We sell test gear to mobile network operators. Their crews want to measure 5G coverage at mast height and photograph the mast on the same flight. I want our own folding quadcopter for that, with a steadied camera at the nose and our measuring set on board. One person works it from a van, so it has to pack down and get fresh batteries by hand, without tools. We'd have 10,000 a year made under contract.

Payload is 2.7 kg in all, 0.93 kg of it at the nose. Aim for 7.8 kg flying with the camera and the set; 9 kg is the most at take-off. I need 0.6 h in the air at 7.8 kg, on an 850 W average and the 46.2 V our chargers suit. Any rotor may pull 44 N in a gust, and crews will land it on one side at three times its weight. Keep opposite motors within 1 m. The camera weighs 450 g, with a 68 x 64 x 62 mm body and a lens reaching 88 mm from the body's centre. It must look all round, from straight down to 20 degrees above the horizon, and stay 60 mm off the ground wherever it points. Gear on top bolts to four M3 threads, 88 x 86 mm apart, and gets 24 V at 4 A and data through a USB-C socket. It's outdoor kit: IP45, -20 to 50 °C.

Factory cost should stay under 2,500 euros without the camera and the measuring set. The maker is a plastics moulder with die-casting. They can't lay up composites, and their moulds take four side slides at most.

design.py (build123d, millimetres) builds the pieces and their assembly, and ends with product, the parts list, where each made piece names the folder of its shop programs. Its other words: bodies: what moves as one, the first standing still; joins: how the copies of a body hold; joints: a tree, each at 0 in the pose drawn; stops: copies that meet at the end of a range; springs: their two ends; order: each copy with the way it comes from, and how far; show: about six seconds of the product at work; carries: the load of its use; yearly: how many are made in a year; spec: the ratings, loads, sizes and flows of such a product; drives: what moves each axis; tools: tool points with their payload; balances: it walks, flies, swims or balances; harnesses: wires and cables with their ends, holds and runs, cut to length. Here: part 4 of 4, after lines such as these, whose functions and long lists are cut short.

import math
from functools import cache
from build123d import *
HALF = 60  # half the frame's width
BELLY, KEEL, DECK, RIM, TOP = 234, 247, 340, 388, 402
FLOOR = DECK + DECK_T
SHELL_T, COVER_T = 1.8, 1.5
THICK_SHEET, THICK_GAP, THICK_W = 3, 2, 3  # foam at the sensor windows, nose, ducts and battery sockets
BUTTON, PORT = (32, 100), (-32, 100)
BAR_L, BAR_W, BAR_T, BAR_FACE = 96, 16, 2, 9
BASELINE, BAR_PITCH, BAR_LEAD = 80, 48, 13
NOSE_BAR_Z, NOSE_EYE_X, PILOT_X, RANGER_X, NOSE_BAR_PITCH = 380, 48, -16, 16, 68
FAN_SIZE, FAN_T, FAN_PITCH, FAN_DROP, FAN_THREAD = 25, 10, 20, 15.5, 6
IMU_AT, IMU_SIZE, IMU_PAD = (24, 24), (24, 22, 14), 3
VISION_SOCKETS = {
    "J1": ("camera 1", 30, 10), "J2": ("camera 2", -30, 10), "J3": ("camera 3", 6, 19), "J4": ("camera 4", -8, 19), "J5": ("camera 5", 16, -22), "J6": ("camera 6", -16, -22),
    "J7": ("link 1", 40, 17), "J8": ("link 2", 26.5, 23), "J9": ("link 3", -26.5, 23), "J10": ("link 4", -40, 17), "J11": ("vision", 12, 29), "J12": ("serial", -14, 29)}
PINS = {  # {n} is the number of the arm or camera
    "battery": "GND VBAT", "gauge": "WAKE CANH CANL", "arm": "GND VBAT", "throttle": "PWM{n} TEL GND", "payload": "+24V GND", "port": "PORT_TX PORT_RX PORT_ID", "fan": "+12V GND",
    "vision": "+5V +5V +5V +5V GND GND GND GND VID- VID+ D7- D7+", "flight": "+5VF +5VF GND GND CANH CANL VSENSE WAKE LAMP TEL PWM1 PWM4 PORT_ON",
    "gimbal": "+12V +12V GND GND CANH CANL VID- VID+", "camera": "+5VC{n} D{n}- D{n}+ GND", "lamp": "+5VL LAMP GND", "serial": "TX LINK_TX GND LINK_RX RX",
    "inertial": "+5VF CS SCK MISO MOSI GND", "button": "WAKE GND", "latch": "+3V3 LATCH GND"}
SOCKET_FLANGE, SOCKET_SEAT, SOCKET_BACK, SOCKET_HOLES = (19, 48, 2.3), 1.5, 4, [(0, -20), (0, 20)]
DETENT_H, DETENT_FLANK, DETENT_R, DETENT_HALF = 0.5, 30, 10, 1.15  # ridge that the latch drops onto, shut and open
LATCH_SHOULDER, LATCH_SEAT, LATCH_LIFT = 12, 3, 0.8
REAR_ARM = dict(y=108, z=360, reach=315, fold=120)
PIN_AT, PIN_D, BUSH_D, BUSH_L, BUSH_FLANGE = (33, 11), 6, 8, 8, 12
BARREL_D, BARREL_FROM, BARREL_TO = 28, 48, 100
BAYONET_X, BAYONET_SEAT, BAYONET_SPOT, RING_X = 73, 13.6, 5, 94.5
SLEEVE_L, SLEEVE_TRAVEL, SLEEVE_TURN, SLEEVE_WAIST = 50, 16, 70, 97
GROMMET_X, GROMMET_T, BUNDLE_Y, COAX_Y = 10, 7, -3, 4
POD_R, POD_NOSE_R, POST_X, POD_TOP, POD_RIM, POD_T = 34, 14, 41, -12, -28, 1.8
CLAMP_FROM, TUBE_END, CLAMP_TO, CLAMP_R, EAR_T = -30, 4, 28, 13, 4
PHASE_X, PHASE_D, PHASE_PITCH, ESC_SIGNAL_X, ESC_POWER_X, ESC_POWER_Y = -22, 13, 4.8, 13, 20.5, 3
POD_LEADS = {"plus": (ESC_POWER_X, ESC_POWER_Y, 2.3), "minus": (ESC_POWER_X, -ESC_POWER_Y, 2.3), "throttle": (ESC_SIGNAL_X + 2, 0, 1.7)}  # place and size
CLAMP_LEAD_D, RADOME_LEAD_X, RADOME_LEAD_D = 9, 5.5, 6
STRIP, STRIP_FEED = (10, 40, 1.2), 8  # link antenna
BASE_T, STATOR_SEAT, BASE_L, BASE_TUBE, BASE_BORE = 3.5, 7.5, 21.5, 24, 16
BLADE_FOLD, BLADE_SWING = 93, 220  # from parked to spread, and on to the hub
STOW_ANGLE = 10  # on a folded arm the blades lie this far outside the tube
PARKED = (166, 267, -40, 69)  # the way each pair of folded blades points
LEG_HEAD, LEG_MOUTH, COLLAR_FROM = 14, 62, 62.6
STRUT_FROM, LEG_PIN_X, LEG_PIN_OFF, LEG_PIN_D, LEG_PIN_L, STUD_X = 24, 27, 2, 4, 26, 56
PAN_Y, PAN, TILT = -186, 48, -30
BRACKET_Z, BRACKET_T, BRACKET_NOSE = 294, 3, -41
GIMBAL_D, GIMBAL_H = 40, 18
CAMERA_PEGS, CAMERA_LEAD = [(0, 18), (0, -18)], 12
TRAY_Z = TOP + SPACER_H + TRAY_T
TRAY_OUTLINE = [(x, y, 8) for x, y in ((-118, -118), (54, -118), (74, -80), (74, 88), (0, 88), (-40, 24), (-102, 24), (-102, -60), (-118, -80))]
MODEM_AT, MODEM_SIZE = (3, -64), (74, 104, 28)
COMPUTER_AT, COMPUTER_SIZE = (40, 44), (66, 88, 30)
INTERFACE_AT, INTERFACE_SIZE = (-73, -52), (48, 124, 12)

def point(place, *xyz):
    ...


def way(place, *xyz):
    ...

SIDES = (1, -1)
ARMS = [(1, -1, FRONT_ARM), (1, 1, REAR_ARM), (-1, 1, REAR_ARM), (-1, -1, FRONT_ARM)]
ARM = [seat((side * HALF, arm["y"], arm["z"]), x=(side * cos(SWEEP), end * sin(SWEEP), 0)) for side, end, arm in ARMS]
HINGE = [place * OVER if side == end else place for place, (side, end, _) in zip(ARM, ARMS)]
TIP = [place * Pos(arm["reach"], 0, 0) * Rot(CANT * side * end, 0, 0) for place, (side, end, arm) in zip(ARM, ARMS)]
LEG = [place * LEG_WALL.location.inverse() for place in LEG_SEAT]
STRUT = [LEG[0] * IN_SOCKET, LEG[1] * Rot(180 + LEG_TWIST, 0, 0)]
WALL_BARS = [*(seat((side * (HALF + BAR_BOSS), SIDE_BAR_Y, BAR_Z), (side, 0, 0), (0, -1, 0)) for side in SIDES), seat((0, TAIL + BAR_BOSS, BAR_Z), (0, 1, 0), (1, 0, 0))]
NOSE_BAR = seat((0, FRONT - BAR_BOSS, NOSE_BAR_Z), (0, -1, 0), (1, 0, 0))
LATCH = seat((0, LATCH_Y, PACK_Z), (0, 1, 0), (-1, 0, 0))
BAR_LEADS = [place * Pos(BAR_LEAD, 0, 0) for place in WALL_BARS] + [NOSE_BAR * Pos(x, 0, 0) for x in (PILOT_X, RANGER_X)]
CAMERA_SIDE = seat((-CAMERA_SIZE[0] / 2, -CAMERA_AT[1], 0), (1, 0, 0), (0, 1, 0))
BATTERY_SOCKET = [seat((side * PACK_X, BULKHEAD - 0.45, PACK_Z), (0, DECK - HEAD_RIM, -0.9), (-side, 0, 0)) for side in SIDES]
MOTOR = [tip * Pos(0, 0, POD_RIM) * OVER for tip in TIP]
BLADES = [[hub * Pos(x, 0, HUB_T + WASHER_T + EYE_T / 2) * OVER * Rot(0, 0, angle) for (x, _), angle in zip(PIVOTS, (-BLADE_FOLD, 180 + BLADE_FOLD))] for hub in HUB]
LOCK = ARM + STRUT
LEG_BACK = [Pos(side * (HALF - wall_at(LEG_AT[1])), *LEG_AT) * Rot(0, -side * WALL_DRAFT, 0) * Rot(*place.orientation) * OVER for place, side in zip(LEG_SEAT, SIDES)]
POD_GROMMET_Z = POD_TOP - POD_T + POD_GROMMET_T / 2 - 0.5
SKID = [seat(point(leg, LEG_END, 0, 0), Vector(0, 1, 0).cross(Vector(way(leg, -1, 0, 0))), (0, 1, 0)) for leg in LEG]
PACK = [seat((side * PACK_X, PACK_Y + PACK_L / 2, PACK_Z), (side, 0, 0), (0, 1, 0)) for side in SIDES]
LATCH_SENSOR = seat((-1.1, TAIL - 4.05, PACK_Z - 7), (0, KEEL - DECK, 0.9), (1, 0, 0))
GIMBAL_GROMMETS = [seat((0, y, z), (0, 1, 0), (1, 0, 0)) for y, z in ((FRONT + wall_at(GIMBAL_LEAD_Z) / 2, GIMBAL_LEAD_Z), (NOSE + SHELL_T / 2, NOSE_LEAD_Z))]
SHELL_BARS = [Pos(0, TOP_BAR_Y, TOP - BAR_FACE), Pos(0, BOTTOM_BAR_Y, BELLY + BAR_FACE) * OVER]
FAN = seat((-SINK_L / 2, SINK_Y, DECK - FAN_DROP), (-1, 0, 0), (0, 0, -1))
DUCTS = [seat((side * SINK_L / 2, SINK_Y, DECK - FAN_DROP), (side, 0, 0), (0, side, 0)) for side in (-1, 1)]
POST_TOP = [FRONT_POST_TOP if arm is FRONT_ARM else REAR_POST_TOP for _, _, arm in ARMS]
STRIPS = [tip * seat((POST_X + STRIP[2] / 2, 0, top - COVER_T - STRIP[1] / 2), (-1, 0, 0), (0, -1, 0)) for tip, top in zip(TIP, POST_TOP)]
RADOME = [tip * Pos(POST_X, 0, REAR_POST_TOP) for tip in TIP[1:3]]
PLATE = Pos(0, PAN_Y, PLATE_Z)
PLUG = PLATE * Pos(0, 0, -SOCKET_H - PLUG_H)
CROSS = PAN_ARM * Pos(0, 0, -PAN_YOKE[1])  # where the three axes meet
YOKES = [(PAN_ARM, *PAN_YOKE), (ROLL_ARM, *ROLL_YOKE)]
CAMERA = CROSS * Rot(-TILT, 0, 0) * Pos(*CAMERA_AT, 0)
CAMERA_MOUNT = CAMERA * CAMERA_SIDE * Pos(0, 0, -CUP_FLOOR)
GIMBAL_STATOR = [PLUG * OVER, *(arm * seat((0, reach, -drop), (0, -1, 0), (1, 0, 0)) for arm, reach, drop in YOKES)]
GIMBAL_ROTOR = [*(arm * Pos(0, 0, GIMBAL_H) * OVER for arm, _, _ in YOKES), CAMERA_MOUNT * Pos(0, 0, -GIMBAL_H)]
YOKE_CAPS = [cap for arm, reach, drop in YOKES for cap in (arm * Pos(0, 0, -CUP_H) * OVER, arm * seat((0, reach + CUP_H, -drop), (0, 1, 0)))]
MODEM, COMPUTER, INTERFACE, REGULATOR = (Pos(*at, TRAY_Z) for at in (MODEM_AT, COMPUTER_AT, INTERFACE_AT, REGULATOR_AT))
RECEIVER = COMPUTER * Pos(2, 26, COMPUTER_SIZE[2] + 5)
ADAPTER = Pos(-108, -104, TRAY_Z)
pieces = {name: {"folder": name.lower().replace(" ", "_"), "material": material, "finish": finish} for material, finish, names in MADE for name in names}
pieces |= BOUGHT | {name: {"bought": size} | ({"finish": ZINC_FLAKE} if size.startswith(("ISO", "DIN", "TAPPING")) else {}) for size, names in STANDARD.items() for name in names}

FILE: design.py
UP, DOWN, FORE, AFT = [0, 0, 1], [0, 0, -1], [0, -1, 0], [0, 1, 0]
bodies, joins, joints, stops, drives = {"frame": ["Centre frame-1"]}, [], [], [], []


def lot(name, count, number=1):
    """The names of the number-th set of count copies."""
    return [f"{name}-{(number - 1) * count + k + 1}" for k in range(count)]


def put(names, source=None, travel=30):
    step = {"put": [names] if isinstance(names, str) else names}
    return step | {"from": source, "travel": travel} if source else step


def aside(name, steps, source, travel):
    return [{"group": name, "steps": steps}, put("@" + name, source, travel)]


def joint(name, kind, on, members, place, axis, **more):
    bodies[name] = members
    joints.append({"name": name, "type": kind, "on": on, "moves": name, "at": list(place.position), "axis": way(place, *axis), **more})


def lock_sleeve(n, on, sleeve):
    """A turn off its ramp, then a slide away from the joint."""
    place = LOCK[n - 1]
    joint(f"lock {n}", "turn-slide", on, [sleeve], place * Pos(BAYONET_X, 0, 0), (1, 0, 0), range={"slide": [0, SLEEVE_TRAVEL], "turn": [-SLEEVE_TURN, 0]},
          after={f"lock {n}.turn": -SLEEVE_TURN}, holds_by=[f"Sleeve ring-{n}", sleeve])


def led_in(name, place, *moves):
    """A piece that comes by several straight moves, listed from its place outward."""
    return {"put": [name], "path": [way(place, *move) for move in moves]}


socket_steps, shoulder_steps, arm_steps, propeller_steps, leg_steps = [], [], [], [], []

for i, (side, end, arm) in enumerate(ARMS):
    n, m, kind = i + 1, 1 + (side < 0), "Front" if end < 0 else "Rear"
    out, up, down = way(ARM[i], 1, 0, 0), way(TIP[i], 0, 0, 1), way(TIP[i], 0, 0, -1)
    root, tube, post, mount, base, bell = f"Arm root-{n}", f"{kind} arm tube-{m}", f"{kind} post-{m}", f"Motor mount-{n}", f"Motor base-{n}", f"Motor bell-{n}"
    bushes, outer, inner, washers = lot("Hinge bush", 2, n), lot("Bearing outer ring", 2, n), lot("Bearing inner ring", 2, n), lot("Friction washer", 4, n)
    springs, rings = lot("Blade wave washer", 2, n), lot("Hinge ring", 2, n)  # the hinge's O-rings seal its bushes, and their drag keeps the arm folded
    blades = lot("Propeller blade CCW" if side == end else "Propeller blade CW", 2, m)
    radome = [f"{name}-{m}" for name in ("Radome base", "Satellite antenna", "Radome") if end > 0]
    heading = math.degrees(math.atan2(out[1], out[0]))
    stowed = {f"rotor {n}": (side * end * (heading - PARKED[i]) - STOW_ANGLE) % 360 - 180}
    if end < 0:  # the rear blades on this side are turned aft first
        stowed[f"rotor {n + side}"] = (side * (90 - PARKED[i + side]) + 180) % 360 - 180
    joint(f"arm {n}", "hinge", "frame",
          [root, *bushes, *rings, tube, mount, post, base, *outer, *radome, *lot("Clamp screw", 4, n), *lot("Motor screw", 4, n), *lot("Post screw", 2, n), *lot("Controller screw", 2, n),
           *lot("Controller spacer", 2, n), *(f"{name}-{n}" for name in ("Sleeve ring", "Bayonet screw", "Clamp cap", "Pod grommet", "Link antenna", "Lamp cover", "Speed controller", "Thermal pad", "Stator", "Bearing wave washer"))],
          HINGE[i] * Pos(*PIN_AT, 0), UP, range=[0, arm["fold"]], after={f"lock {n}.turn": -SLEEVE_TURN, f"lock {n}.slide": SLEEVE_TRAVEL, **stowed}, holds_by=[rings[0], f"Shoulder-{n}"])
    stops += [{"joint": f"arm {n}", "at": angle, "between": [root, f"Shoulder-{n}"]} for angle in (0, REAR_ARM["fold"]) if angle <= arm["fold"]]  # while the legs are in, a front arm rests on the leg's sleeve at 108
    lock_sleeve(n, f"arm {n}", f"Lock sleeve-{n}")
    joint(f"rotor {n}", "hinge", f"arm {n}",
          [bell, *inner, *washers, *springs, *lot("Hub screw", 2, n), *lot("Strap screw", 2, n), *(f"{name}-{n}" for name in ("Motor shaft", "Shaft washer", "Shaft screw", "Bearing spacer", "Bell spacer", "Magnet ring", "Propeller hub", "Hub strap"))],
          TIP[i] * Pos(0, 0, POD_RIM - BASE_L / 2), (0, 0, side * end))
    drives.append({"joint": f"rotor {n}", "by": [f"Stator-{n}", f"Magnet ring-{n}"], "rated": 0.78, "peak": 1.67, "speed": 28800})
    for k, letter in enumerate("ab"):
        joint(f"blade {n}{letter}", "hinge", f"rotor {n}", [blades[k]], BLADES[i][k], (0, 0, SIDES[k]), range=[0, BLADE_SWING], holds_by=[washers[2 + k], blades[k]])
    # the shoulder's flange and the pod's rim are bedded on sealant
    joins += [[a, b, "press"] for group, b in ((bushes, root), ([bell], f"Motor shaft-{n}"), ([f"Arm grommet-{n}"], f"Shoulder-{n}"), ([f"Pod grommet-{n}"], mount)) for a in group]
    joins += [[a, b, "glue"] for a, b in ((tube, root), (tube, mount), (tube, f"Clamp cap-{n}"), (outer[1], base), (f"Stator-{n}", base), (f"Magnet ring-{n}", bell),
                                          (f"Link antenna-{n}", post), (f"Lamp cover-{n}", mount))]
    joins += [[radome[0], other, "glue"] for other in [post, *radome[1:]] if radome]
    shoulder_steps += [put(f"Shoulder-{n}", [side, 0, 0]), put(lot("Flange screw", 4, n), [side, 0, 0], 60)]
    rotor = [put(bell), put(f"Motor shaft-{n}", down), put(f"Magnet ring-{n}", up), put(f"Bell spacer-{n}", up)]
    motor = [put(base), put(f"Bearing wave washer-{n}", up), put([outer[0], inner[0]], up), put(f"Bearing spacer-{n}", down), put([outer[1], inner[1]], down), put(f"Stator-{n}", down),
             *aside(f"bell {n}", rotor, down, 30), put(f"Shaft washer-{n}", up), put(f"Shaft screw-{n}", up),
             put(f"Thermal pad-{n}", up), put(lot("Controller spacer", 2, n), up), put(f"Speed controller-{n}", up), put(lot("Controller screw", 2, n), up)]
    # each arm is built, wired and run on the bench, and plugged into the body as a unit
    arm_steps += aside(f"arm {n}", [
        put(root), *(put(name, way(HINGE[i], 0, 0, face), 8) for names in (bushes, rings) for name, face in zip(names, SIDES)), put(f"Sleeve ring-{n}", out, 15),
        put(f"Lock sleeve-{n}", out, 55), put(tube, out, 40), put(f"Bayonet screw-{n}", DOWN), put(mount, down),
        *aside(f"post {n}", [put(f"Link antenna-{n}"), put(post, up, 100), *(put(name, up, 45) for name in radome)], up, 30), put(lot("Post screw", 2, n), up, 100),
        *aside(f"motor {n}", motor, down, 30), put(lot("Motor screw", 4, n), up), put(f"Lamp cover-{n}", down),
        led_in(f"Pod grommet-{n}", TIP[i], (0, 0, 18), (0, 40, 0)), led_in(f"Clamp cap-{n}", TIP[i], (0, 0, 13), (0, 45, 0)), put(lot("Clamp screw", 4, n), up)], out, 45)
    arm_steps += [put(f"Hinge pin-{n}", UP, 42), put(f"Pin clip-{n}", [-1, 0, 0], 9), put(f"Arm grommet-{n}", way(ARM[i], -1, 0, 0), 30)]
    propeller_steps += [put(names, down, 15) for names in (f"Propeller hub-{n}", lot("Hub screw", 2, n), washers[:2])]
    propeller_steps += [put(names, down, 15) for names in (*blades[::-side * end], washers[2:], springs, f"Hub strap-{n}", lot("Strap screw", 2, n))]

for i, side in enumerate(SIDES):
    n, out = i + 1, way(LEG[i], 1, 0, 0)
    socket, strut, tee, skid, pads = ("Leg socket-1", "Left leg socket-1")[i], f"Leg strut-{n}", f"Skid tee-{n}", f"Skid tube-{n}", lot("Skid pad", 2, n)
    closing = [put(names, way(SKID[i], 0, 0, 1)) for names in ([strut, skid], f"Skid tee cover-{n}", lot("Tee screw", 2, n))]
    collar, sleeve, pin, screw = f"Leg collar-{n}", f"Leg sleeve-{n}", f"Leg pin-{n}", f"Bayonet screw-{n + 4}"
    joint(f"leg {n}", "slide", "frame", [strut, collar, screw, f"Sleeve ring-{n + 4}", tee, f"Skid tee cover-{n}", *lot("Tee screw", 2, n), skid, *pads], LEG[i] * Pos(LEG_MOUTH, 0, 0), (1, 0, 0),
          range=[0, LEG_MOUTH - STRUT_FROM + 5], comes_out=True, lifted=True, after={f"lock {n + 4}.turn": -SLEEVE_TURN, f"lock {n + 4}.slide": SLEEVE_TRAVEL}, holds_by=[sleeve, socket])
    stops.append({"joint": f"leg {n}", "at": 0, "between": [strut, socket]})
    plate, nuts = f"Leg plate-{n}", lot("Clinch nut", 4, n)
    socket_steps += [*aside(f"socket {n}", [put(socket), put(pin, way(STRUT[i], 0, side, 0))], [side, 0, 0], 30),
                     *aside(f"leg plate {n}", [put(plate), put(nuts, way(LEG_BACK[i], 0, 0, 1))], [-side, 0, 0], 10), put(lot("Flange screw", 4, n + 4), [side, 0, 0], 50)]
    lock_sleeve(n + 4, f"leg {n}", sleeve)
    ringed = aside(f"collar {n}", [put(collar), put(f"Sleeve ring-{n + 4}", out, 15)], way(LEG[i], -1, 0, 0), 80)
    leg_steps += [put(sleeve, out, 20) | {"turn": {"at": point(LEG[i], 0, 0, 0), "axis": out, "angle": -SLEEVE_TURN}},
                  *aside(f"leg {n}", [put(tee), *closing, put(pads[0], AFT, 55), put(pads[1], FORE, 55), *ringed], out, 75), put(screw, way(STRUT[i], 0, 0, -1), 10)]
    joins += [[strut, tee, "glue"], [skid, tee, "glue"], [collar, strut, "glue"], [pin, socket, "glue"], *([pad, skid, "press"] for pad in pads), *([nut, plate, "press"] for nut in nuts)]

joint("latch", "turn-slide", "frame", ["Battery latch-1", "Latch magnet-1"], LATCH, UP, range={"slide": [0, LATCH_LIFT], "turn": [0, 90]},
      after={"latch.slide": DETENT_H}, holds_by=["Battery latch-1", "Centre frame-1"])  # turning lifts it off the ridge, against its spring
stops += [{"joint": "latch.turn", "at": angle, "between": ["Battery latch-1", "Centre frame-1"]} for angle in (0, 90)]
battery_steps = []
for n, side in enumerate(SIDES, 1):
    pack = [f"{name}-{n}" for name in ("Battery outer shell", "Cell stack", "Battery inner shell")]
    joint(f"battery {n}", "slide", "frame", pack, PACK[n - 1], (1, 0, 0), range=[0, 140], comes_out=True, after={"latch.turn": 90})
    # the shells are welded ultrasonically; the socket's flange is bedded on sealant
    joins += [[pack[0], pack[2], "weld"], [pack[1], pack[0], "glue"], [f"Battery gasket-{n}", f"Battery socket-{n}", "glue"]]
    battery_steps += aside(f"battery {n}", [put(pack[0]), put(pack[1], [-side, 0, 0], 60), put(pack[2], [-side, 0, 0])], AFT, 140)

joint("fan", "hinge", "frame", ["Fan impeller-1"], FAN, UP)
drives.append({"joint": "fan", "by": ["Fan frame-1", "Fan impeller-1"], "rated": 0.0005, "peak": 0.001, "speed": 48000})
joint("pan", "hinge", "frame", ["Gimbal motor rotor-1", "Pan yoke-1", *lot("Yoke screw", 4), *lot("Yoke cap", 2), "Gimbal motor stator-2", *lot("Stator screw", 4, 2)],
      GIMBAL_ROTOR[0] * Pos(0, 0, GIMBAL_H / 2), DOWN, range=[-320 - PAN, 320 - PAN])
joint("roll", "hinge", "pan", ["Gimbal motor rotor-2", "Roll yoke-1", *lot("Yoke screw", 4, 2), *lot("Yoke cap", 2, 2), "Gimbal motor stator-3", *lot("Stator screw", 4, 3)],
      GIMBAL_ROTOR[1] * Pos(0, 0, GIMBAL_H / 2), UP, range=[-55, 55])
joint("tilt", "hinge", "roll", ["Gimbal motor rotor-3", "Camera plate-1", "Camera-1", *lot("Yoke screw", 4, 3), *lot("Camera screw", 3)], GIMBAL_ROTOR[2] * Pos(0, 0, GIMBAL_H / 2), DOWN, range=[-120 - TILT, 30 - TILT])
drives += [{"joint": name, "by": [f"Gimbal motor stator-{n}", f"Gimbal motor rotor-{n}"], "rated": 0.2, "peak": 0.4, "speed": 100} for n, name in enumerate(("pan", "roll", "tilt"), 1)]

joins += [[a, b, "glue"] for a, b in (
    ("Pilot camera-1", "Nose sensor bar-1"), ("Beacon lens-1", "Top shell-1"), ("Beacon lens-2", "Bottom shell-1"), ("Power button-1", "Top shell-1"), ("Payload port-1", "Top shell-1"),
    ("Processor pad-1", "Heat sink-1"), ("Vent membrane-1", "Centre frame-1"), ("Nose gasket-1", "Nose cover-1"),
    ("Inertial pad-1", "Centre frame-1"), ("Inertial block-1", "Inertial pad-1"), ("Latch magnet-1", "Battery latch-1"),
    ("Latch sensor-1", "Centre frame-1"), ("Position receiver-1", "Computer lid-1"), ("Regulator-1", "Payload tray-1"), ("Serial adapter-1", "Payload tray-1"),
    *((name, "Centre frame-1") for name in ("Top gasket-1", "Bottom gasket-1", *lot("Sensor gasket", 5))), ("Window gasket-1", "Top shell-1"), ("Window gasket-2", "Bottom shell-1"),
    ("Fan gasket-1", "Heat sink-1"), ("Duct gasket-1", "Heat sink-1"), *zip(lot("Louvre gasket", 2), lot("Air duct", 2)),
    *zip(lot("Yoke cap", 4), ["Pan yoke-1"] * 2 + ["Roll yoke-1"] * 2))]
joins += [["Processor-1", "Vision board-1", "solder"], ["Radio module-1", "Vision board-1", "solder"], ["Gimbal grommet-1", "Centre frame-1", "press"], ["Gimbal grommet-2", "Nose cover-1", "press"]]
joins += [[nut, "Damper plate-1", "press"] for nut in lot("Clinch nut", 2, 5)]
joins += [[insert, host, "press"] for inserts, host in ((["Latch insert-1", *lot("Bracket insert", 4)], "Centre frame-1"), (lot("Accessory insert", 4), "Top shell-1")) for insert in inserts]  # knurled, and pressed in hot
joins += [["Computer lid-1", "Computer-1", "press"]]  # the bought case's lid clips on
joins += [[cap, "Interface module-1", "press"] for cap in lot("Socket cap", 2)]
joins += [[damper, plate, "snap"] for damper in lot("Damper", 4) for plate in ("Nose bracket-1", "Damper plate-1")]  # rubber heads, buttoned through


def shell_steps(n, name, inside):
    return [put(name), put(f"Beacon lens-{n}", inside), put(f"Lamp board-{n}", inside), put(lot("Lamp screw", 2, n), inside), put(f"Window gasket-{n}", inside),
            put(f"Sensor bar-{n + 3}", inside), put(lot("Bar screw", 2, n), inside)]


def gimbal_motor(n):
    return [f"Gimbal motor stator-{n}", f"Gimbal motor rotor-{n}"]


gimbal_steps = [put("Gimbal plug-1")]
for n, carried in enumerate(("Pan yoke-1", "Roll yoke-1", "Camera plate-1"), 1):
    ahead, behind = way(GIMBAL_STATOR[n - 1], 0, 0, 1), way(GIMBAL_STATOR[n - 1], 0, 0, -1)
    gimbal_steps += [put(gimbal_motor(n), ahead, 10), put(lot("Stator screw", 4, n), behind, 15), put(carried, ahead, 10), put(lot("Yoke screw", 4, n), ahead, 15),
                     *(put(f"Yoke cap-{k}", source, 5) for k, source in ((2 * n - 1, ahead), (2 * n - 2, behind)) if 1 <= k <= len(YOKE_CAPS))]
gimbal_steps += [put("Camera-1", ahead, 10), put(lot("Camera screw", 3), behind, 8)]

order = [
    put("Centre frame-1"), put("Latch insert-1", AFT), put(lot("Bracket insert", 4), FORE), put("Vent membrane-1", AFT), put("Latch sensor-1", UP, 110), *socket_steps,
    *(put(names, AFT, 140) for names in (lot("Battery socket", 2), lot("Battery socket screw", 4), lot("Battery gasket", 2))),
    *aside("cooler", [put("Heat sink-1"), put(["Fan frame-1", "Fan impeller-1"], [-1, 0, 0]), put(lot("Fan screw", 2), [-1, 0, 0]), put("Processor pad-1", UP),
                      put("Fan gasket-1", [-1, 0, 0]), put("Duct gasket-1", [1, 0, 0])], DOWN, 100),
    *aside("vision", [put("Vision board-1"), put(["Processor-1", "Radio module-1"], DOWN)], UP, 50), put(lot("Sink screw", 4), UP), put("Power board-1", DOWN, 65), put(lot("Power board screw", 4), DOWN),
    *(step for n, place in enumerate(DUCTS, 1) for step in (*aside(f"duct {n}", [put(f"Air duct-{n}"), put(f"Louvre gasket-{n}", way(place, 0, 0, -1))], way(place, 0, 0, 1), 30),
                                                            put(lot("Duct screw", 2, n), way(place, 0, 0, 1), 12))),
    put("Flight board-1", UP, 50), put(lot("Flight board screw", 4), UP), put("Arm yoke-1", DOWN, 40), put("Arm yoke-2", UP, 50), *shoulder_steps, *arm_steps,
    *(put(name, way(place, 0, 0, 1), 5) for name, place in zip(lot("Sensor gasket", 5), BAR_LEADS)),
    *aside("nose sensors", [put("Nose sensor bar-1"), put("Pilot camera-1", FORE)], FORE, 30), put(lot("Bar screw", 2, 3), FORE),
    *(put(names, way(place, 0, 0, 1), 15) for n, place in enumerate(WALL_BARS, 1) for names in (f"Sensor bar-{n}", f"Sensor cover-{n}", lot("Cover screw", 2, n))),
    put("Inertial pad-1", UP, 50), put("Inertial block-1", UP, 50),
    put("Top gasket-1", UP), *aside("top", [*shell_steps(1, "Top shell-1", DOWN), put([*lot("Accessory insert", 4), "Power button-1", "Payload port-1"], UP)], UP, 30),
    *(put(lot("Top shell screw", 3, n), [side, 0, 0], 60) for n, side in enumerate(SIDES, 1)),
    *aside("nose", [put("Nose cover-1"), put("Nose gasket-1", AFT)], FORE, 30), put(lot("Cover screw", 2, 4), FORE), put("Nose bracket-1", FORE), put(lot("Bracket screw", 4), FORE, 110),
    *aside("gimbal mount", [put("Damper plate-1"), put([*lot("Clinch nut", 2, 5), "Gimbal socket-1"], DOWN), put(lot("Socket screw", 4), UP), put(lot("Damper", 4), UP, 10)], DOWN, 20),
    *(put(lot(name, 2), UP) for name in ("Catch spacer", "Catch washer", "Catch screw")), put("Gimbal grommet-1", AFT, 6), put("Gimbal grommet-2", FORE, 8),
    put("Bottom gasket-1", DOWN), *aside("bottom", shell_steps(2, "Bottom shell-1", UP), DOWN, 30), put(lot("Keel screw", 3) + lot("Corner screw", 2), DOWN),
    *(put(f"Bottom shell screw-{n}", [side, 0, 0], 10) for n, side in enumerate(SIDES, 1)), *leg_steps, *aside("gimbal", gimbal_steps, DOWN, 10),
    *propeller_steps, put(lot("Tray spacer", 4), UP),
    *aside("package", [put("Payload tray-1"), put(["Modem-1", "Interface module-1", "Regulator-1", "Serial adapter-1"], UP), put(["Computer-1", "Computer lid-1"], UP),
                       put(lot("Unit screw", 12), DOWN), put("Position receiver-1", UP), put(lot("Socket cap", 2), UP)], UP, 30), put(lot("Tray screw", 4), UP, 20),
    *(put([f"Aerial base-{n}", f"Aerial paddle-{n}"], UP, 8) for n in (4, 3, 2, 1)), *battery_steps,
    *aside("lever", [put("Battery latch-1"), put("Latch magnet-1", FORE)], AFT, 10), put("Latch spring-1", AFT), put("Latch screw-1", AFT),
]

# Rails. VBAT: two packs in parallel, 46.2 V, 19 A in a hover and 75 A for seconds. Each pack's protection board holds its fuse and its switch, and reports on CAN.
#   The switch closes when the button pulls WAKE low and the two packs are within 1 V, and opens on a long press; closed, it conducts both ways and takes the rotors' braking current.
#   From VBAT the power board makes 24 V 4 A (payload port; dead until a payload has named itself on PORT_ID), 12 V 2 A (gimbal and fan) and 5 V 4 A (vision board, sensors, bottom lamp),
#   each behind a fuse, and 5 V 1 A for the flight board alone, with the main 5 V as its second source. Each sensor and lamp lead has a resettable fuse.
# Drives. Rotors 1 to 4: the speed controller over each motor, by "Arm n" (supply, throttle, telemetry) and "Phases n"; they are sensorless and have no brake.
#   Pan, roll, tilt: the driver and encoder in each gimbal motor, on CAN, by "Gimbal" and through the slip rings by "Gimbal plug", "Pan yoke", "Roll yoke" and "Camera".
#   Fan: power board, by "Fan". Sensor bars and pilot camera: vision board. Inertial block, latch sensor, button and satellite antennas: flight board.
POD_CUTS = [38, 12, 38, 12, 32, 7]
CUT_LENGTHS = {
    **{f"Arm {n}": [37, 395, *POD_CUTS, 110, 55, 80, 138] for n in (1, 4)}, **{f"Arm {n}": [37, 336, *POD_CUTS, 60, 70, 65, 85, 45] for n in (2, 3)},
    **{f"Phases {n}": [3.6] for n in range(1, 5)}, **{f"{name} {n}": cuts for name, cuts in (("Satellite", [75, 395]), ("Battery", [100]), ("Gauge", [50])) for n in (1, 2)},
    "Sensor 1": [50], "Sensor 2": [50], "Sensor 3": [140, 90], "Sensor 4": [148, 90], "Sensor 5": [45], "Sensor 6": [50],
    "Sensor 7": [95], "Vision supply": [85], "Flight supply": [105], "Inertial": [45], "Latch": [105], "Button": [75], "Top lamp": [75], "Bottom lamp": [90], "Fan": [58],
    "Serial": [100], "Gimbal": [42, 25, 78], "Gimbal plug": [20], "Pan yoke": [27, 105], "Roll yoke": [27, 55], "Camera": [15], "Payload port": [100, 95, 75],
    "Package feed": [135], "Regulator feed": [75, 95], "Computer feed": [23], "Modem": [135], "Adapter": [110, 135, 130, 135], "Telemetry": [26], "Receiver": [50],
}
POWER_PCB, VISION_PCB, FLIGHT_PCB = "Power board-1", "Vision board-1", "Flight board-1"
COAX = {"kind": "coax", "d": 1.13}
harnesses = []


def plug(board, ref, **more):
    return {"board": board, "ref": ref, "keyed": "label", **more}


def lead(on, place, at, out, by="lead", **more):
    return {"on": on, "by": by, "at": point(place, *at), "out": way(place, *out), **more}


def stuck(by, on, place, at, along):
    return {"by": by, "on": on, "at": point(place, *at), "along": way(place, *along)}


def gripped(by, place, at, along):
    return {"by": by, "at": point(place, *at), "along": way(place, *along)}


def points(place, *spots):
    return [point(place, *spot) for spot in spots]


def on_side(side, *spots):
    return [[side * x, y, z] for x, y, z in spots]


def pins(kind, n=""):
    return PINS[kind].format(n=n)


def strands(nets, a="a", b="b", size="AWG28 PTFE", amps=0.2):
    """A wire from each pin to the same pin; only supply and return carry current."""
    colours = ["black" if net == "GND" else "red" if net[0] == "+" or net == "VBAT" else None for net in nets.split()]
    return [[net, f"{a}.{k}", f"{b}.{k}", f"{size} {colour or ('white', 'green', 'yellow', 'blue')[k % 4]}", amps if colour else 0.01] for k, (net, colour) in enumerate(zip(nets.split(), colours), 1)]


def harness(name, after, ends, runs, holds=None, cover=None, **conductors):
    """Each stretch between two ends or holds takes the harness's next cut length; the cover is on the first run."""
    lengths = iter(CUT_LENGTHS.get(name, ()))
    runs = [[item for stop in run[:-1] for item in ([stop, next(lengths, 0)] if isinstance(stop, str) else [list(stop)])] + run[-1:] for run in runs]
    if cover:
        runs[0] = {"via": runs[0], "cover": cover}
    harnesses.append({"name": name, "after": after, "ends": ends, "holds": holds or {}, "runs": runs, **conductors})


def link(name, after, a, b, route, **more):
    harness(name, after, {"a": a, "b": b}, [["a", *route, "b"]], **more)


HERE = Location()
for i, (side, end, arm) in enumerate(ARMS):
    n, m, tip, controller, grommet = i + 1, 1 + (side < 0), TIP[i], f"Speed controller-{i + 1}", f"Pod grommet-{i + 1}"
    hung = {"after": f"Arm grommet-{n}"}  # what is plugged or closed once the arm hangs in its shoulder
    ends = {"bus": plug(POWER_PCB, f"J{n + 2}", **hung), "plus": plug(controller, "J1", by="solder"), "minus": plug(controller, "J2", by="solder"), "throttle": plug(controller, "J3"),
            "aerial": lead(f"Link antenna-{n}", STRIPS[i], (0.4, STRIP_FEED, STRIP[2] + 1.25), UP, "U.FL", exit=way(tip, *DOWN), row=way(tip, *AFT)),  # the strip's J1
            "radio": plug(VISION_PCB, f"J{n + 6}", exit=AFT, **hung)}
    holds = {"root": {"at": point(ARM[i], -25, 0, 0), "along": way(ARM[i], 1, 0, 0)}, "tip": {"at": point(tip, -5, 0, 3), "along": way(tip, 1, 0, 0)},
             "seal": gripped(f"Arm grommet-{n}", HINGE[i], (GROMMET_X, BUNDLE_Y, 0), (1, 0, 0)) | hung}
    runs = [["root", "seal", *points(HINGE[i], (PIN_AT[0], -3, 0), (BARREL_FROM, -1, 0), (BARREL_TO, 0, 0)), "tip"]]
    for pad, (x, y, _) in POD_LEADS.items():
        holds[f"{pad} seal"] = gripped(grommet, tip, (x, y, POD_GROMMET_Z), DOWN) | {"after": grommet}
        runs.append(["tip", point(tip, x - 4, y, 1), f"{pad} seal", pad])
    runs.append(["tip", *points(tip, (14, 0, 6), (CLAMP_TO + 2, -1, 2), (POST_X - 5.5, 0, 5), (POST_X - 3.3, 0, POST_TOP[i] - 21)), "aerial"])
    if end < 0:
        ends["control"] = plug(POWER_PCB, f"J{m + 6}", **hung)
        runs += [["root", *on_side(side, (20, -37, 266), (10, -24, 275)), "bus"], ["root", *on_side(side, (16, -31, 262), (9, -13, 278)), "control"],
                 ["root", *on_side(side, (33, -41, 272), (46, -35, 287), (52, -33, 306), (49, -17, 328), (44, -14, 343), (40, -24, 351)), "radio"]]
    else:
        ends["control"] = plug(FLIGHT_PCB, f"J{m}", **hung)
        holds["wall"] = stuck("tape", "Centre frame-1", HERE, (side * (HALF - 5.2), 32, arm["z"]), FORE) | hung
        runs += [["root", *on_side(side, (35, 78, 361), (46, 55, 360)), "wall", *on_side(side, (49, 8, 357), (42, -5, 343)), "bus"], ["wall", *on_side(side, (49, 8, 362), (27, -18, 352)), "radio"],
                 ["root", *on_side(side, (29, 81, 365), (23, 69, 364)), "control"]]
        link(f"Satellite {m}", f"Satellite antenna-{m}", plug(FLIGHT_PCB, f"J{m + 2}", exit=AFT, **hung), lead(f"Satellite antenna-{m}", RADOME[m - 1], (RADOME_LEAD_X, 0, COVER_T), DOWN),
             [*on_side(side, (21, 89, 354), (38, 96, 365)), "seal", *points(ARM[i], (PIN_AT[0], 0, 4.5), (BARREL_FROM + 5, 0, 4), (BARREL_TO, 0, 6)),
              *points(tip, (0, side * 6, 4), (18, side * 3, 6), (CLAMP_TO + 2, side * 2, 2), (POST_X, side * 7.5, 7), (POST_X + 5, side * 3, 21))],
             holds={"seal": gripped(f"Arm grommet-{n}", HINGE[i], (GROMMET_X, COAX_Y, 0), (1, 0, 0)) | hung}, cables=[COAX | {"from": "a", "to": "b"}])
    supply = [["VBAT", "bus.2", "plus.1", "AWG18 silicone red", 6], ["GND", "bus.1", "minus.1", "AWG18 silicone black", 6]]
    harness(f"Arm {n}", f"Link antenna-{n}", ends, runs, holds, "braid", wires=supply + strands(f"PWM{n}>{pins('throttle')}", "control", "throttle"),
            cables=[COAX | {"from": "radio", "to": "aerial"}])
    link(f"Phases {n}", controller, lead(f"Stator-{n}", MOTOR[i], (PHASE_X, 0, STATOR_SEAT - 5.5), DOWN, row=way(tip, 0, 1, 0), pitch=PHASE_PITCH), plug(controller, "J4", out=way(tip, *DOWN)), [],  # soldered through the board
         wires=[[net, f"a.{k}", f"b.{k}", "AWG18 silicone black", 8] for k, net in enumerate("UVW", 1)])

for n, (side, place) in enumerate(zip(SIDES, BATTERY_SOCKET), 1):
    harness(f"Battery {n}", "Power board screw-1", {"socket": lead(f"Battery socket-{n}", place, (0, -side * 5, -SOCKET_BACK), DOWN), "bus": plug(POWER_PCB, f"J{n}")},
            [["socket", *on_side(side, (25, 1, 281), (27, -2, 267), (28, -15, 265)), "bus"]],
            wires=[["VBAT", "socket.1", "bus.2", "AWG14 silicone red", 19], ["GND", "socket.2", "bus.1", "AWG14 silicone black", 19]])
    link(f"Gauge {n}", "Power board screw-1", lead(f"Battery socket-{n}", place, (0, side * 4, -SOCKET_BACK), DOWN), plug(POWER_PCB, f"J{n + 15}"), on_side(side, (32, 2, 294), (41, -11, 287)), wires=strands(pins("gauge")))

CAMERA_LEADS = [("Sensor bar-1", WALL_BARS[0], (BAR_LEAD, 0, 0), [(45, -37, 370), (31, -48, 365)]), ("Sensor bar-2", WALL_BARS[1], (BAR_LEAD, 0, 0), [(-45, -37, 370), (-31, -48, 365)]),
                ("Sensor bar-3", WALL_BARS[2], (BAR_LEAD, 0, 0), [(BAR_LEAD, 130, 367), (9, 60, 360), "deck", (4, -8, 356), (2, -32, 371)]),
                ("Sensor bar-4", SHELL_BARS[0], (BAR_LEAD, 0, 0), [(13, 120, 380), (16, 86, 380), (-8, 66, 372), (-10, 42, 357), "deck", (-12, -8, 354), (-7, -32, 371)]),
                ("Nose sensor bar-1", NOSE_BAR, (RANGER_X, 0, 0), [(RANGER_X, -88, 376)]), ("Pilot camera-1", NOSE_BAR, (PILOT_X, 0, BAR_T), [(PILOT_X, -88, 376)])]
for n, (name, place, at, route) in enumerate(CAMERA_LEADS, 1):
    link(f"Sensor {n}", "Inertial block-1", lead(name, place, at, DOWN), plug(VISION_PCB, f"J{n}"), route, cover="twisted",
         holds={"deck": stuck("tape", "Centre frame-1", HERE, (VISION_SOCKETS[f"J{n}"][1], 20, FLOOR + 1.1), FORE)} if "deck" in route else {}, wires=strands(pins("camera", n)))
link("Sensor 7", "Inertial block-1", lead("Sensor bar-5", SHELL_BARS[1], (BAR_LEAD, 0, 0), DOWN), plug(POWER_PCB, "J14"), [(10, -70, 256), (-8, -60, 268), (14, -72, 284)], cover="twisted",
     wires=strands(pins("camera", 7)))
for name, kind, a, b, route, amps in (
        ("Vision supply", "vision", plug(POWER_PCB, "J10"), plug(VISION_PCB, "J11"), [(17, -6, 345), (15, -16, 366), (12, -29, 364)], 0.8),
        ("Flight supply", "flight", plug(POWER_PCB, "J11"), plug(FLIGHT_PCB, "J5"), [(-6, -3, 345), (-5, 20, 364), (-2, 44, 365)], 0.3),
        ("Inertial", "inertial", lead("Inertial block-1", Pos(*IMU_AT, FLOOR + IMU_PAD), (0, 0, IMU_SIZE[2]), UP), plug(FLIGHT_PCB, "J7"), [(22, 36, 372)], 0.1),
        ("Latch", "latch", lead("Latch sensor-1", LATCH_SENSOR, (0, 4, 2), AFT), plug(FLIGHT_PCB, "J11"), [(0, 131, 342), (6, 122, 362), (12, 110, 362)], 0.01),
        ("Button", "button", lead("Power button-1", Pos(*BUTTON, TOP), (0, 0, -12), DOWN), plug(FLIGHT_PCB, "J9"), [(34, 108, 381), (36, 124, 373), (27, 104, 366)], 0.01),
        ("Top lamp", "lamp", plug("Lamp board-1", "J1"), plug(FLIGHT_PCB, "J8"), [(-4, 106, 378), (-18, 128, 371), (-13, 112, 363)], 0.15),
        ("Bottom lamp", "lamp", plug("Lamp board-2", "J1"), plug(POWER_PCB, "J15"), [(0, -18, 258), (16, -2, 266), (2, 0, 284)], 0.15)):
    link(name, "Inertial block-1", a, b, route, wires=strands(PINS[kind], amps=amps))
link("Fan", "Fan screw-1", lead("Fan frame-1", FAN, (0, -FAN_SIZE / 2, THICK_GAP / 2), FORE, row=UP), plug(POWER_PCB, "J13", after="Power board-1"),
     [(-39.5, -42, 324.5), (-45, -38, 320), (-52.5, -38, 308), (-51, -36, 294)], wires=strands(PINS["fan"], amps=0.07))
CROSSED = (("TX>RX", "white"), ("LINK_TX>LINK_RX", "yellow"), ("GND", "black"), ("LINK_RX>LINK_TX", "blue"), ("RX>TX", "green"))
link("Serial", "Inertial block-1", plug(VISION_PCB, "J12"), plug(FLIGHT_PCB, "J6"), [(-16, -24, 365), (-20, 40, 365)],
     wires=[[net, f"a.{k}", f"b.{6 - k}", f"AWG28 PTFE {colour}", 0.01] for k, (net, colour) in enumerate(CROSSED, 1)])

GIMBAL_WIRES = strands(PINS["gimbal"], size="AWG30 PTFE", amps=0.65)
link("Gimbal", "@gimbal mount", plug(POWER_PCB, "J12"), lead("Gimbal socket-1", PLATE, (0, 0, 8), UP), [(-7, -84, 286), "seal 1", "seal 2", (0, PAN_Y + 16, BRACKET_Z + 8)],
     holds={f"seal {n}": gripped(f"Gimbal grommet-{n}", place, (0, 0, 0), DOWN) | {"after": f"Gimbal grommet-{n}"} for n, place in enumerate(GIMBAL_GROMMETS, 1)}, cover="braid", wires=GIMBAL_WIRES)
link("Gimbal plug", "Stator screw-1", lead("Gimbal plug-1", PLUG, (15.5, 0, 7), (-1, 0, 0), "solder"), lead("Gimbal motor stator-1", PLUG, (0, 0, 0), UP), points(PLUG, (4, 0, 6.5)), wires=GIMBAL_WIRES)
for n, (name, (place, reach, drop)) in enumerate(zip(("Pan yoke", "Roll yoke"), YOKES), 1):
    link(name, f"Gimbal motor stator-{n + 1}", lead(f"Gimbal motor rotor-{n}", place, (0, 0, 0), DOWN),
         lead(f"Gimbal motor stator-{n + 1}", place, (0, reach - 2.5, GIMBAL_D / 2 - drop), UP, "JST SH 8", row=way(place, 1, 0, 0), fitted_in_place=True),
         [*points(place, (0, 6, -5.5)), "channel", *points(place, (0, reach - 11, -11), (0, reach - 3, -20))], holds={"channel": stuck("glue", f"{name}-1", place, (0, 23, -4.4), AFT)}, wires=GIMBAL_WIRES)
link("Camera", "Camera-1", lead("Gimbal motor rotor-3", CAMERA_MOUNT, (0, 0, 0), UP), lead("Camera-1", CAMERA * CAMERA_SIDE, (0, 0, CAMERA_LEAD), DOWN, "solder"), [], wires=GIMBAL_WIRES)

# The 5G package's own cables lie in the open; heights are above the tray.
TRAY, LEFT, RIGHT = Pos(0, 0, TRAY_Z), (-1, 0, 0), (1, 0, 0)
USB = {"kind": "USB cable", "d": 3.2, "from": "a", "to": "b"}
harness("Payload port", "Inertial block-1", {"port": lead("Payload port-1", Pos(*PORT, TOP), (0, 0, -11), DOWN), "bus": plug(POWER_PCB, "J9"), "data": plug(FLIGHT_PCB, "J10")},
        [["port", (-28, 92, 378), (-22, 70, 382), (-44, 62, 380), "wall", (-44, 12, 374), (-27, -4, 350), "bus"], ["port", (-34, 108, 381), (-36, 124, 373), (-27, 104, 366), "data"]],
        {"wall": stuck("tape", "Centre frame-1", HERE, (4.8 - HALF, 38, 375), FORE)},
        wires=strands(PINS["payload"], "port", "bus", "AWG20 silicone", 4) + [[net, f"port.{k + 2}", f"data.{k}", "AWG28 PTFE white", 0.01] for k, net in enumerate(PINS["port"].split(), 1)])
link("Package feed", "Tray screw-1", lead("Payload port-1", Pos(*PORT, TOP), (0, 0, 1.5), UP, "USB-C", row=RIGHT), lead("Interface module-1", INTERFACE, (-14, INTERFACE_SIZE[1] / 2, 7), AFT),
     points(TRAY, (-38, 88, 36), (-70, 50, 18)), cables=[USB | {"amps": 1.2}])
link("Regulator feed", "Tray screw-1", lead("Interface module-1", INTERFACE, (14, -INTERFACE_SIZE[1] / 2, 7), FORE, "JST XH 2", row=RIGHT), lead("Regulator-1", REGULATOR, (0, -24, 8), FORE),
     [*points(TRAY, (-50, -129, 8)), "case", *points(TRAY, (44, -119, 7), (56, -95, 7))], cover="twisted",
     holds={"case": stuck("tape", "Modem-1", MODEM, (0, -MODEM_SIZE[1] / 2 - 1.8, 8), RIGHT)}, wires=[["+24V", "a.1", "b.1", "AWG22 silicone yellow", 1], ["GND", "a.2", "b.2", "AWG22 silicone black", 1]])
link("Computer feed", "Tray screw-1", lead("Regulator-1", REGULATOR, (0, 24, 8), AFT), lead("Computer-1", COMPUTER, (16, -COMPUTER_SIZE[1] / 2, 14), FORE, "JST VH 2", row=RIGHT), [],
     wires=strands("+5V GND", size="AWG20 silicone", amps=4.1))
link("Modem", "Tray screw-1", lead("Computer-1", COMPUTER, (COMPUTER_SIZE[0] / 2, -22, 16), RIGHT, "USB-A", row=UP, exit=FORE), lead("Modem-1", MODEM, (MODEM_SIZE[0] / 2, -30, 19), RIGHT, "USB-C", row=AFT),
     points(TRAY, (86, -30, 16), (84, -80, 18)), cables=[USB | {"amps": 1.6}])
link("Adapter", "Tray screw-1", lead("Computer-1", COMPUTER, (COMPUTER_SIZE[0] / 2, -4, 19), RIGHT, "USB-A", row=AFT, exit=DOWN), lead("Serial adapter-1", ADAPTER, (-5, 6.5, 5.5), LEFT),
     [*points(TRAY, (88, 18, -5)), "side", *points(TRAY, (62, -112, -1)), "front", *points(TRAY, (-62, -132, 0), (-90, -116, 13)), "case", *points(TRAY, (-104, -56, 14), (-130, -56, 9), (-138, -84, 6))],
     holds={"side": stuck("tape", "Payload tray-1", TRAY, (TRAY_OUTLINE[2][0] + 1.8, -55, -1), FORE), "front": stuck("tape", "Payload tray-1", TRAY, (-5, TRAY_OUTLINE[0][1] - 1.8, -1), LEFT),
            "case": stuck("tape", "Interface module-1", INTERFACE, (-19, -38, INTERFACE_SIZE[2] + 1.7), AFT)}, cables=[USB | {"amps": 0.02}])
link("Telemetry", "Tray screw-1", lead("Serial adapter-1", ADAPTER, (0, 11, 5.5), AFT), lead("Interface module-1", INTERFACE, (-INTERFACE_SIZE[0] / 2, -22, 6), LEFT, "JST GH 3", row=AFT),
     points(TRAY, (-109, -79, 6)), wires=strands("TX RX GND", amps=0.01))
link("Receiver", "Tray screw-1", lead("Position receiver-1", RECEIVER, (0, 12, 8), AFT), lead("Computer-1", COMPUTER, (2, COMPUTER_SIZE[1] / 2, 18), AFT, "JST GH 4", row=RIGHT),
     points(COMPUTER, (2, 60, 32)), cover="sleeve", wires=strands("+5V TX RX GND", amps=0.06))

ROTORS = [f"rotor {n}" for n in range(1, 5)]
product = {
    "name": "Industrial quadcopter drone with gimbal camera and 5G payload",
    "yearly": 10000,
    "pieces": pieces, "bodies": bodies, "joins": joins, "joints": joints, "stops": stops, "drives": drives, "order": order, "harnesses": harnesses,
    "springs": [{"copy": "Latch spring-1", "from": ["latch", point(LATCH, 0, 0, LATCH_SEAT)], "to": ["frame", point(LATCH, 0, 0, LATCH_SHOULDER)]}],
    "balances": True,
    "tools": [{"on": "Camera-1", "at": list(CROSS.position), "payload_kg": 0.13}],  # the nose mount's 0.93 kg less the gimbal camera drawn
    "carries": [{"on": ["Payload tray-1"], "newtons": 12}],  # the rest of the 2.7 kg payload
    "show": [
        {"move": {f"blade {n}{letter}": BLADE_FOLD for n in range(1, 5) for letter in "ab"} | {"pan": -PAN, "tilt": -TILT}, "seconds": 1.5},
        {"move": dict.fromkeys(ROTORS, 720) | {"pan": -PAN - 70, "roll": 25}, "seconds": 1.5, "steady": True},
        {"move": dict.fromkeys(ROTORS, 1800) | {"pan": 30, "roll": -25, "tilt": -90 - TILT}, "seconds": 1.5, "steady": True},
        {"move": dict.fromkeys(ROTORS, 2880) | {"pan": 0, "roll": 0, "tilt": 0}, "seconds": 1.5, "steady": True},
    ],
    "spec": {"grams": 7800, "volts": 46.2, "watts": 850, "run_hours": 0.6, "ip": 45, "use": "outdoor", "celsius": [-20, 50],
             "loads": [{"on": f"Motor mount-{n}", "newtons": 44, "way": UP} for n in range(1, 5)]},
}
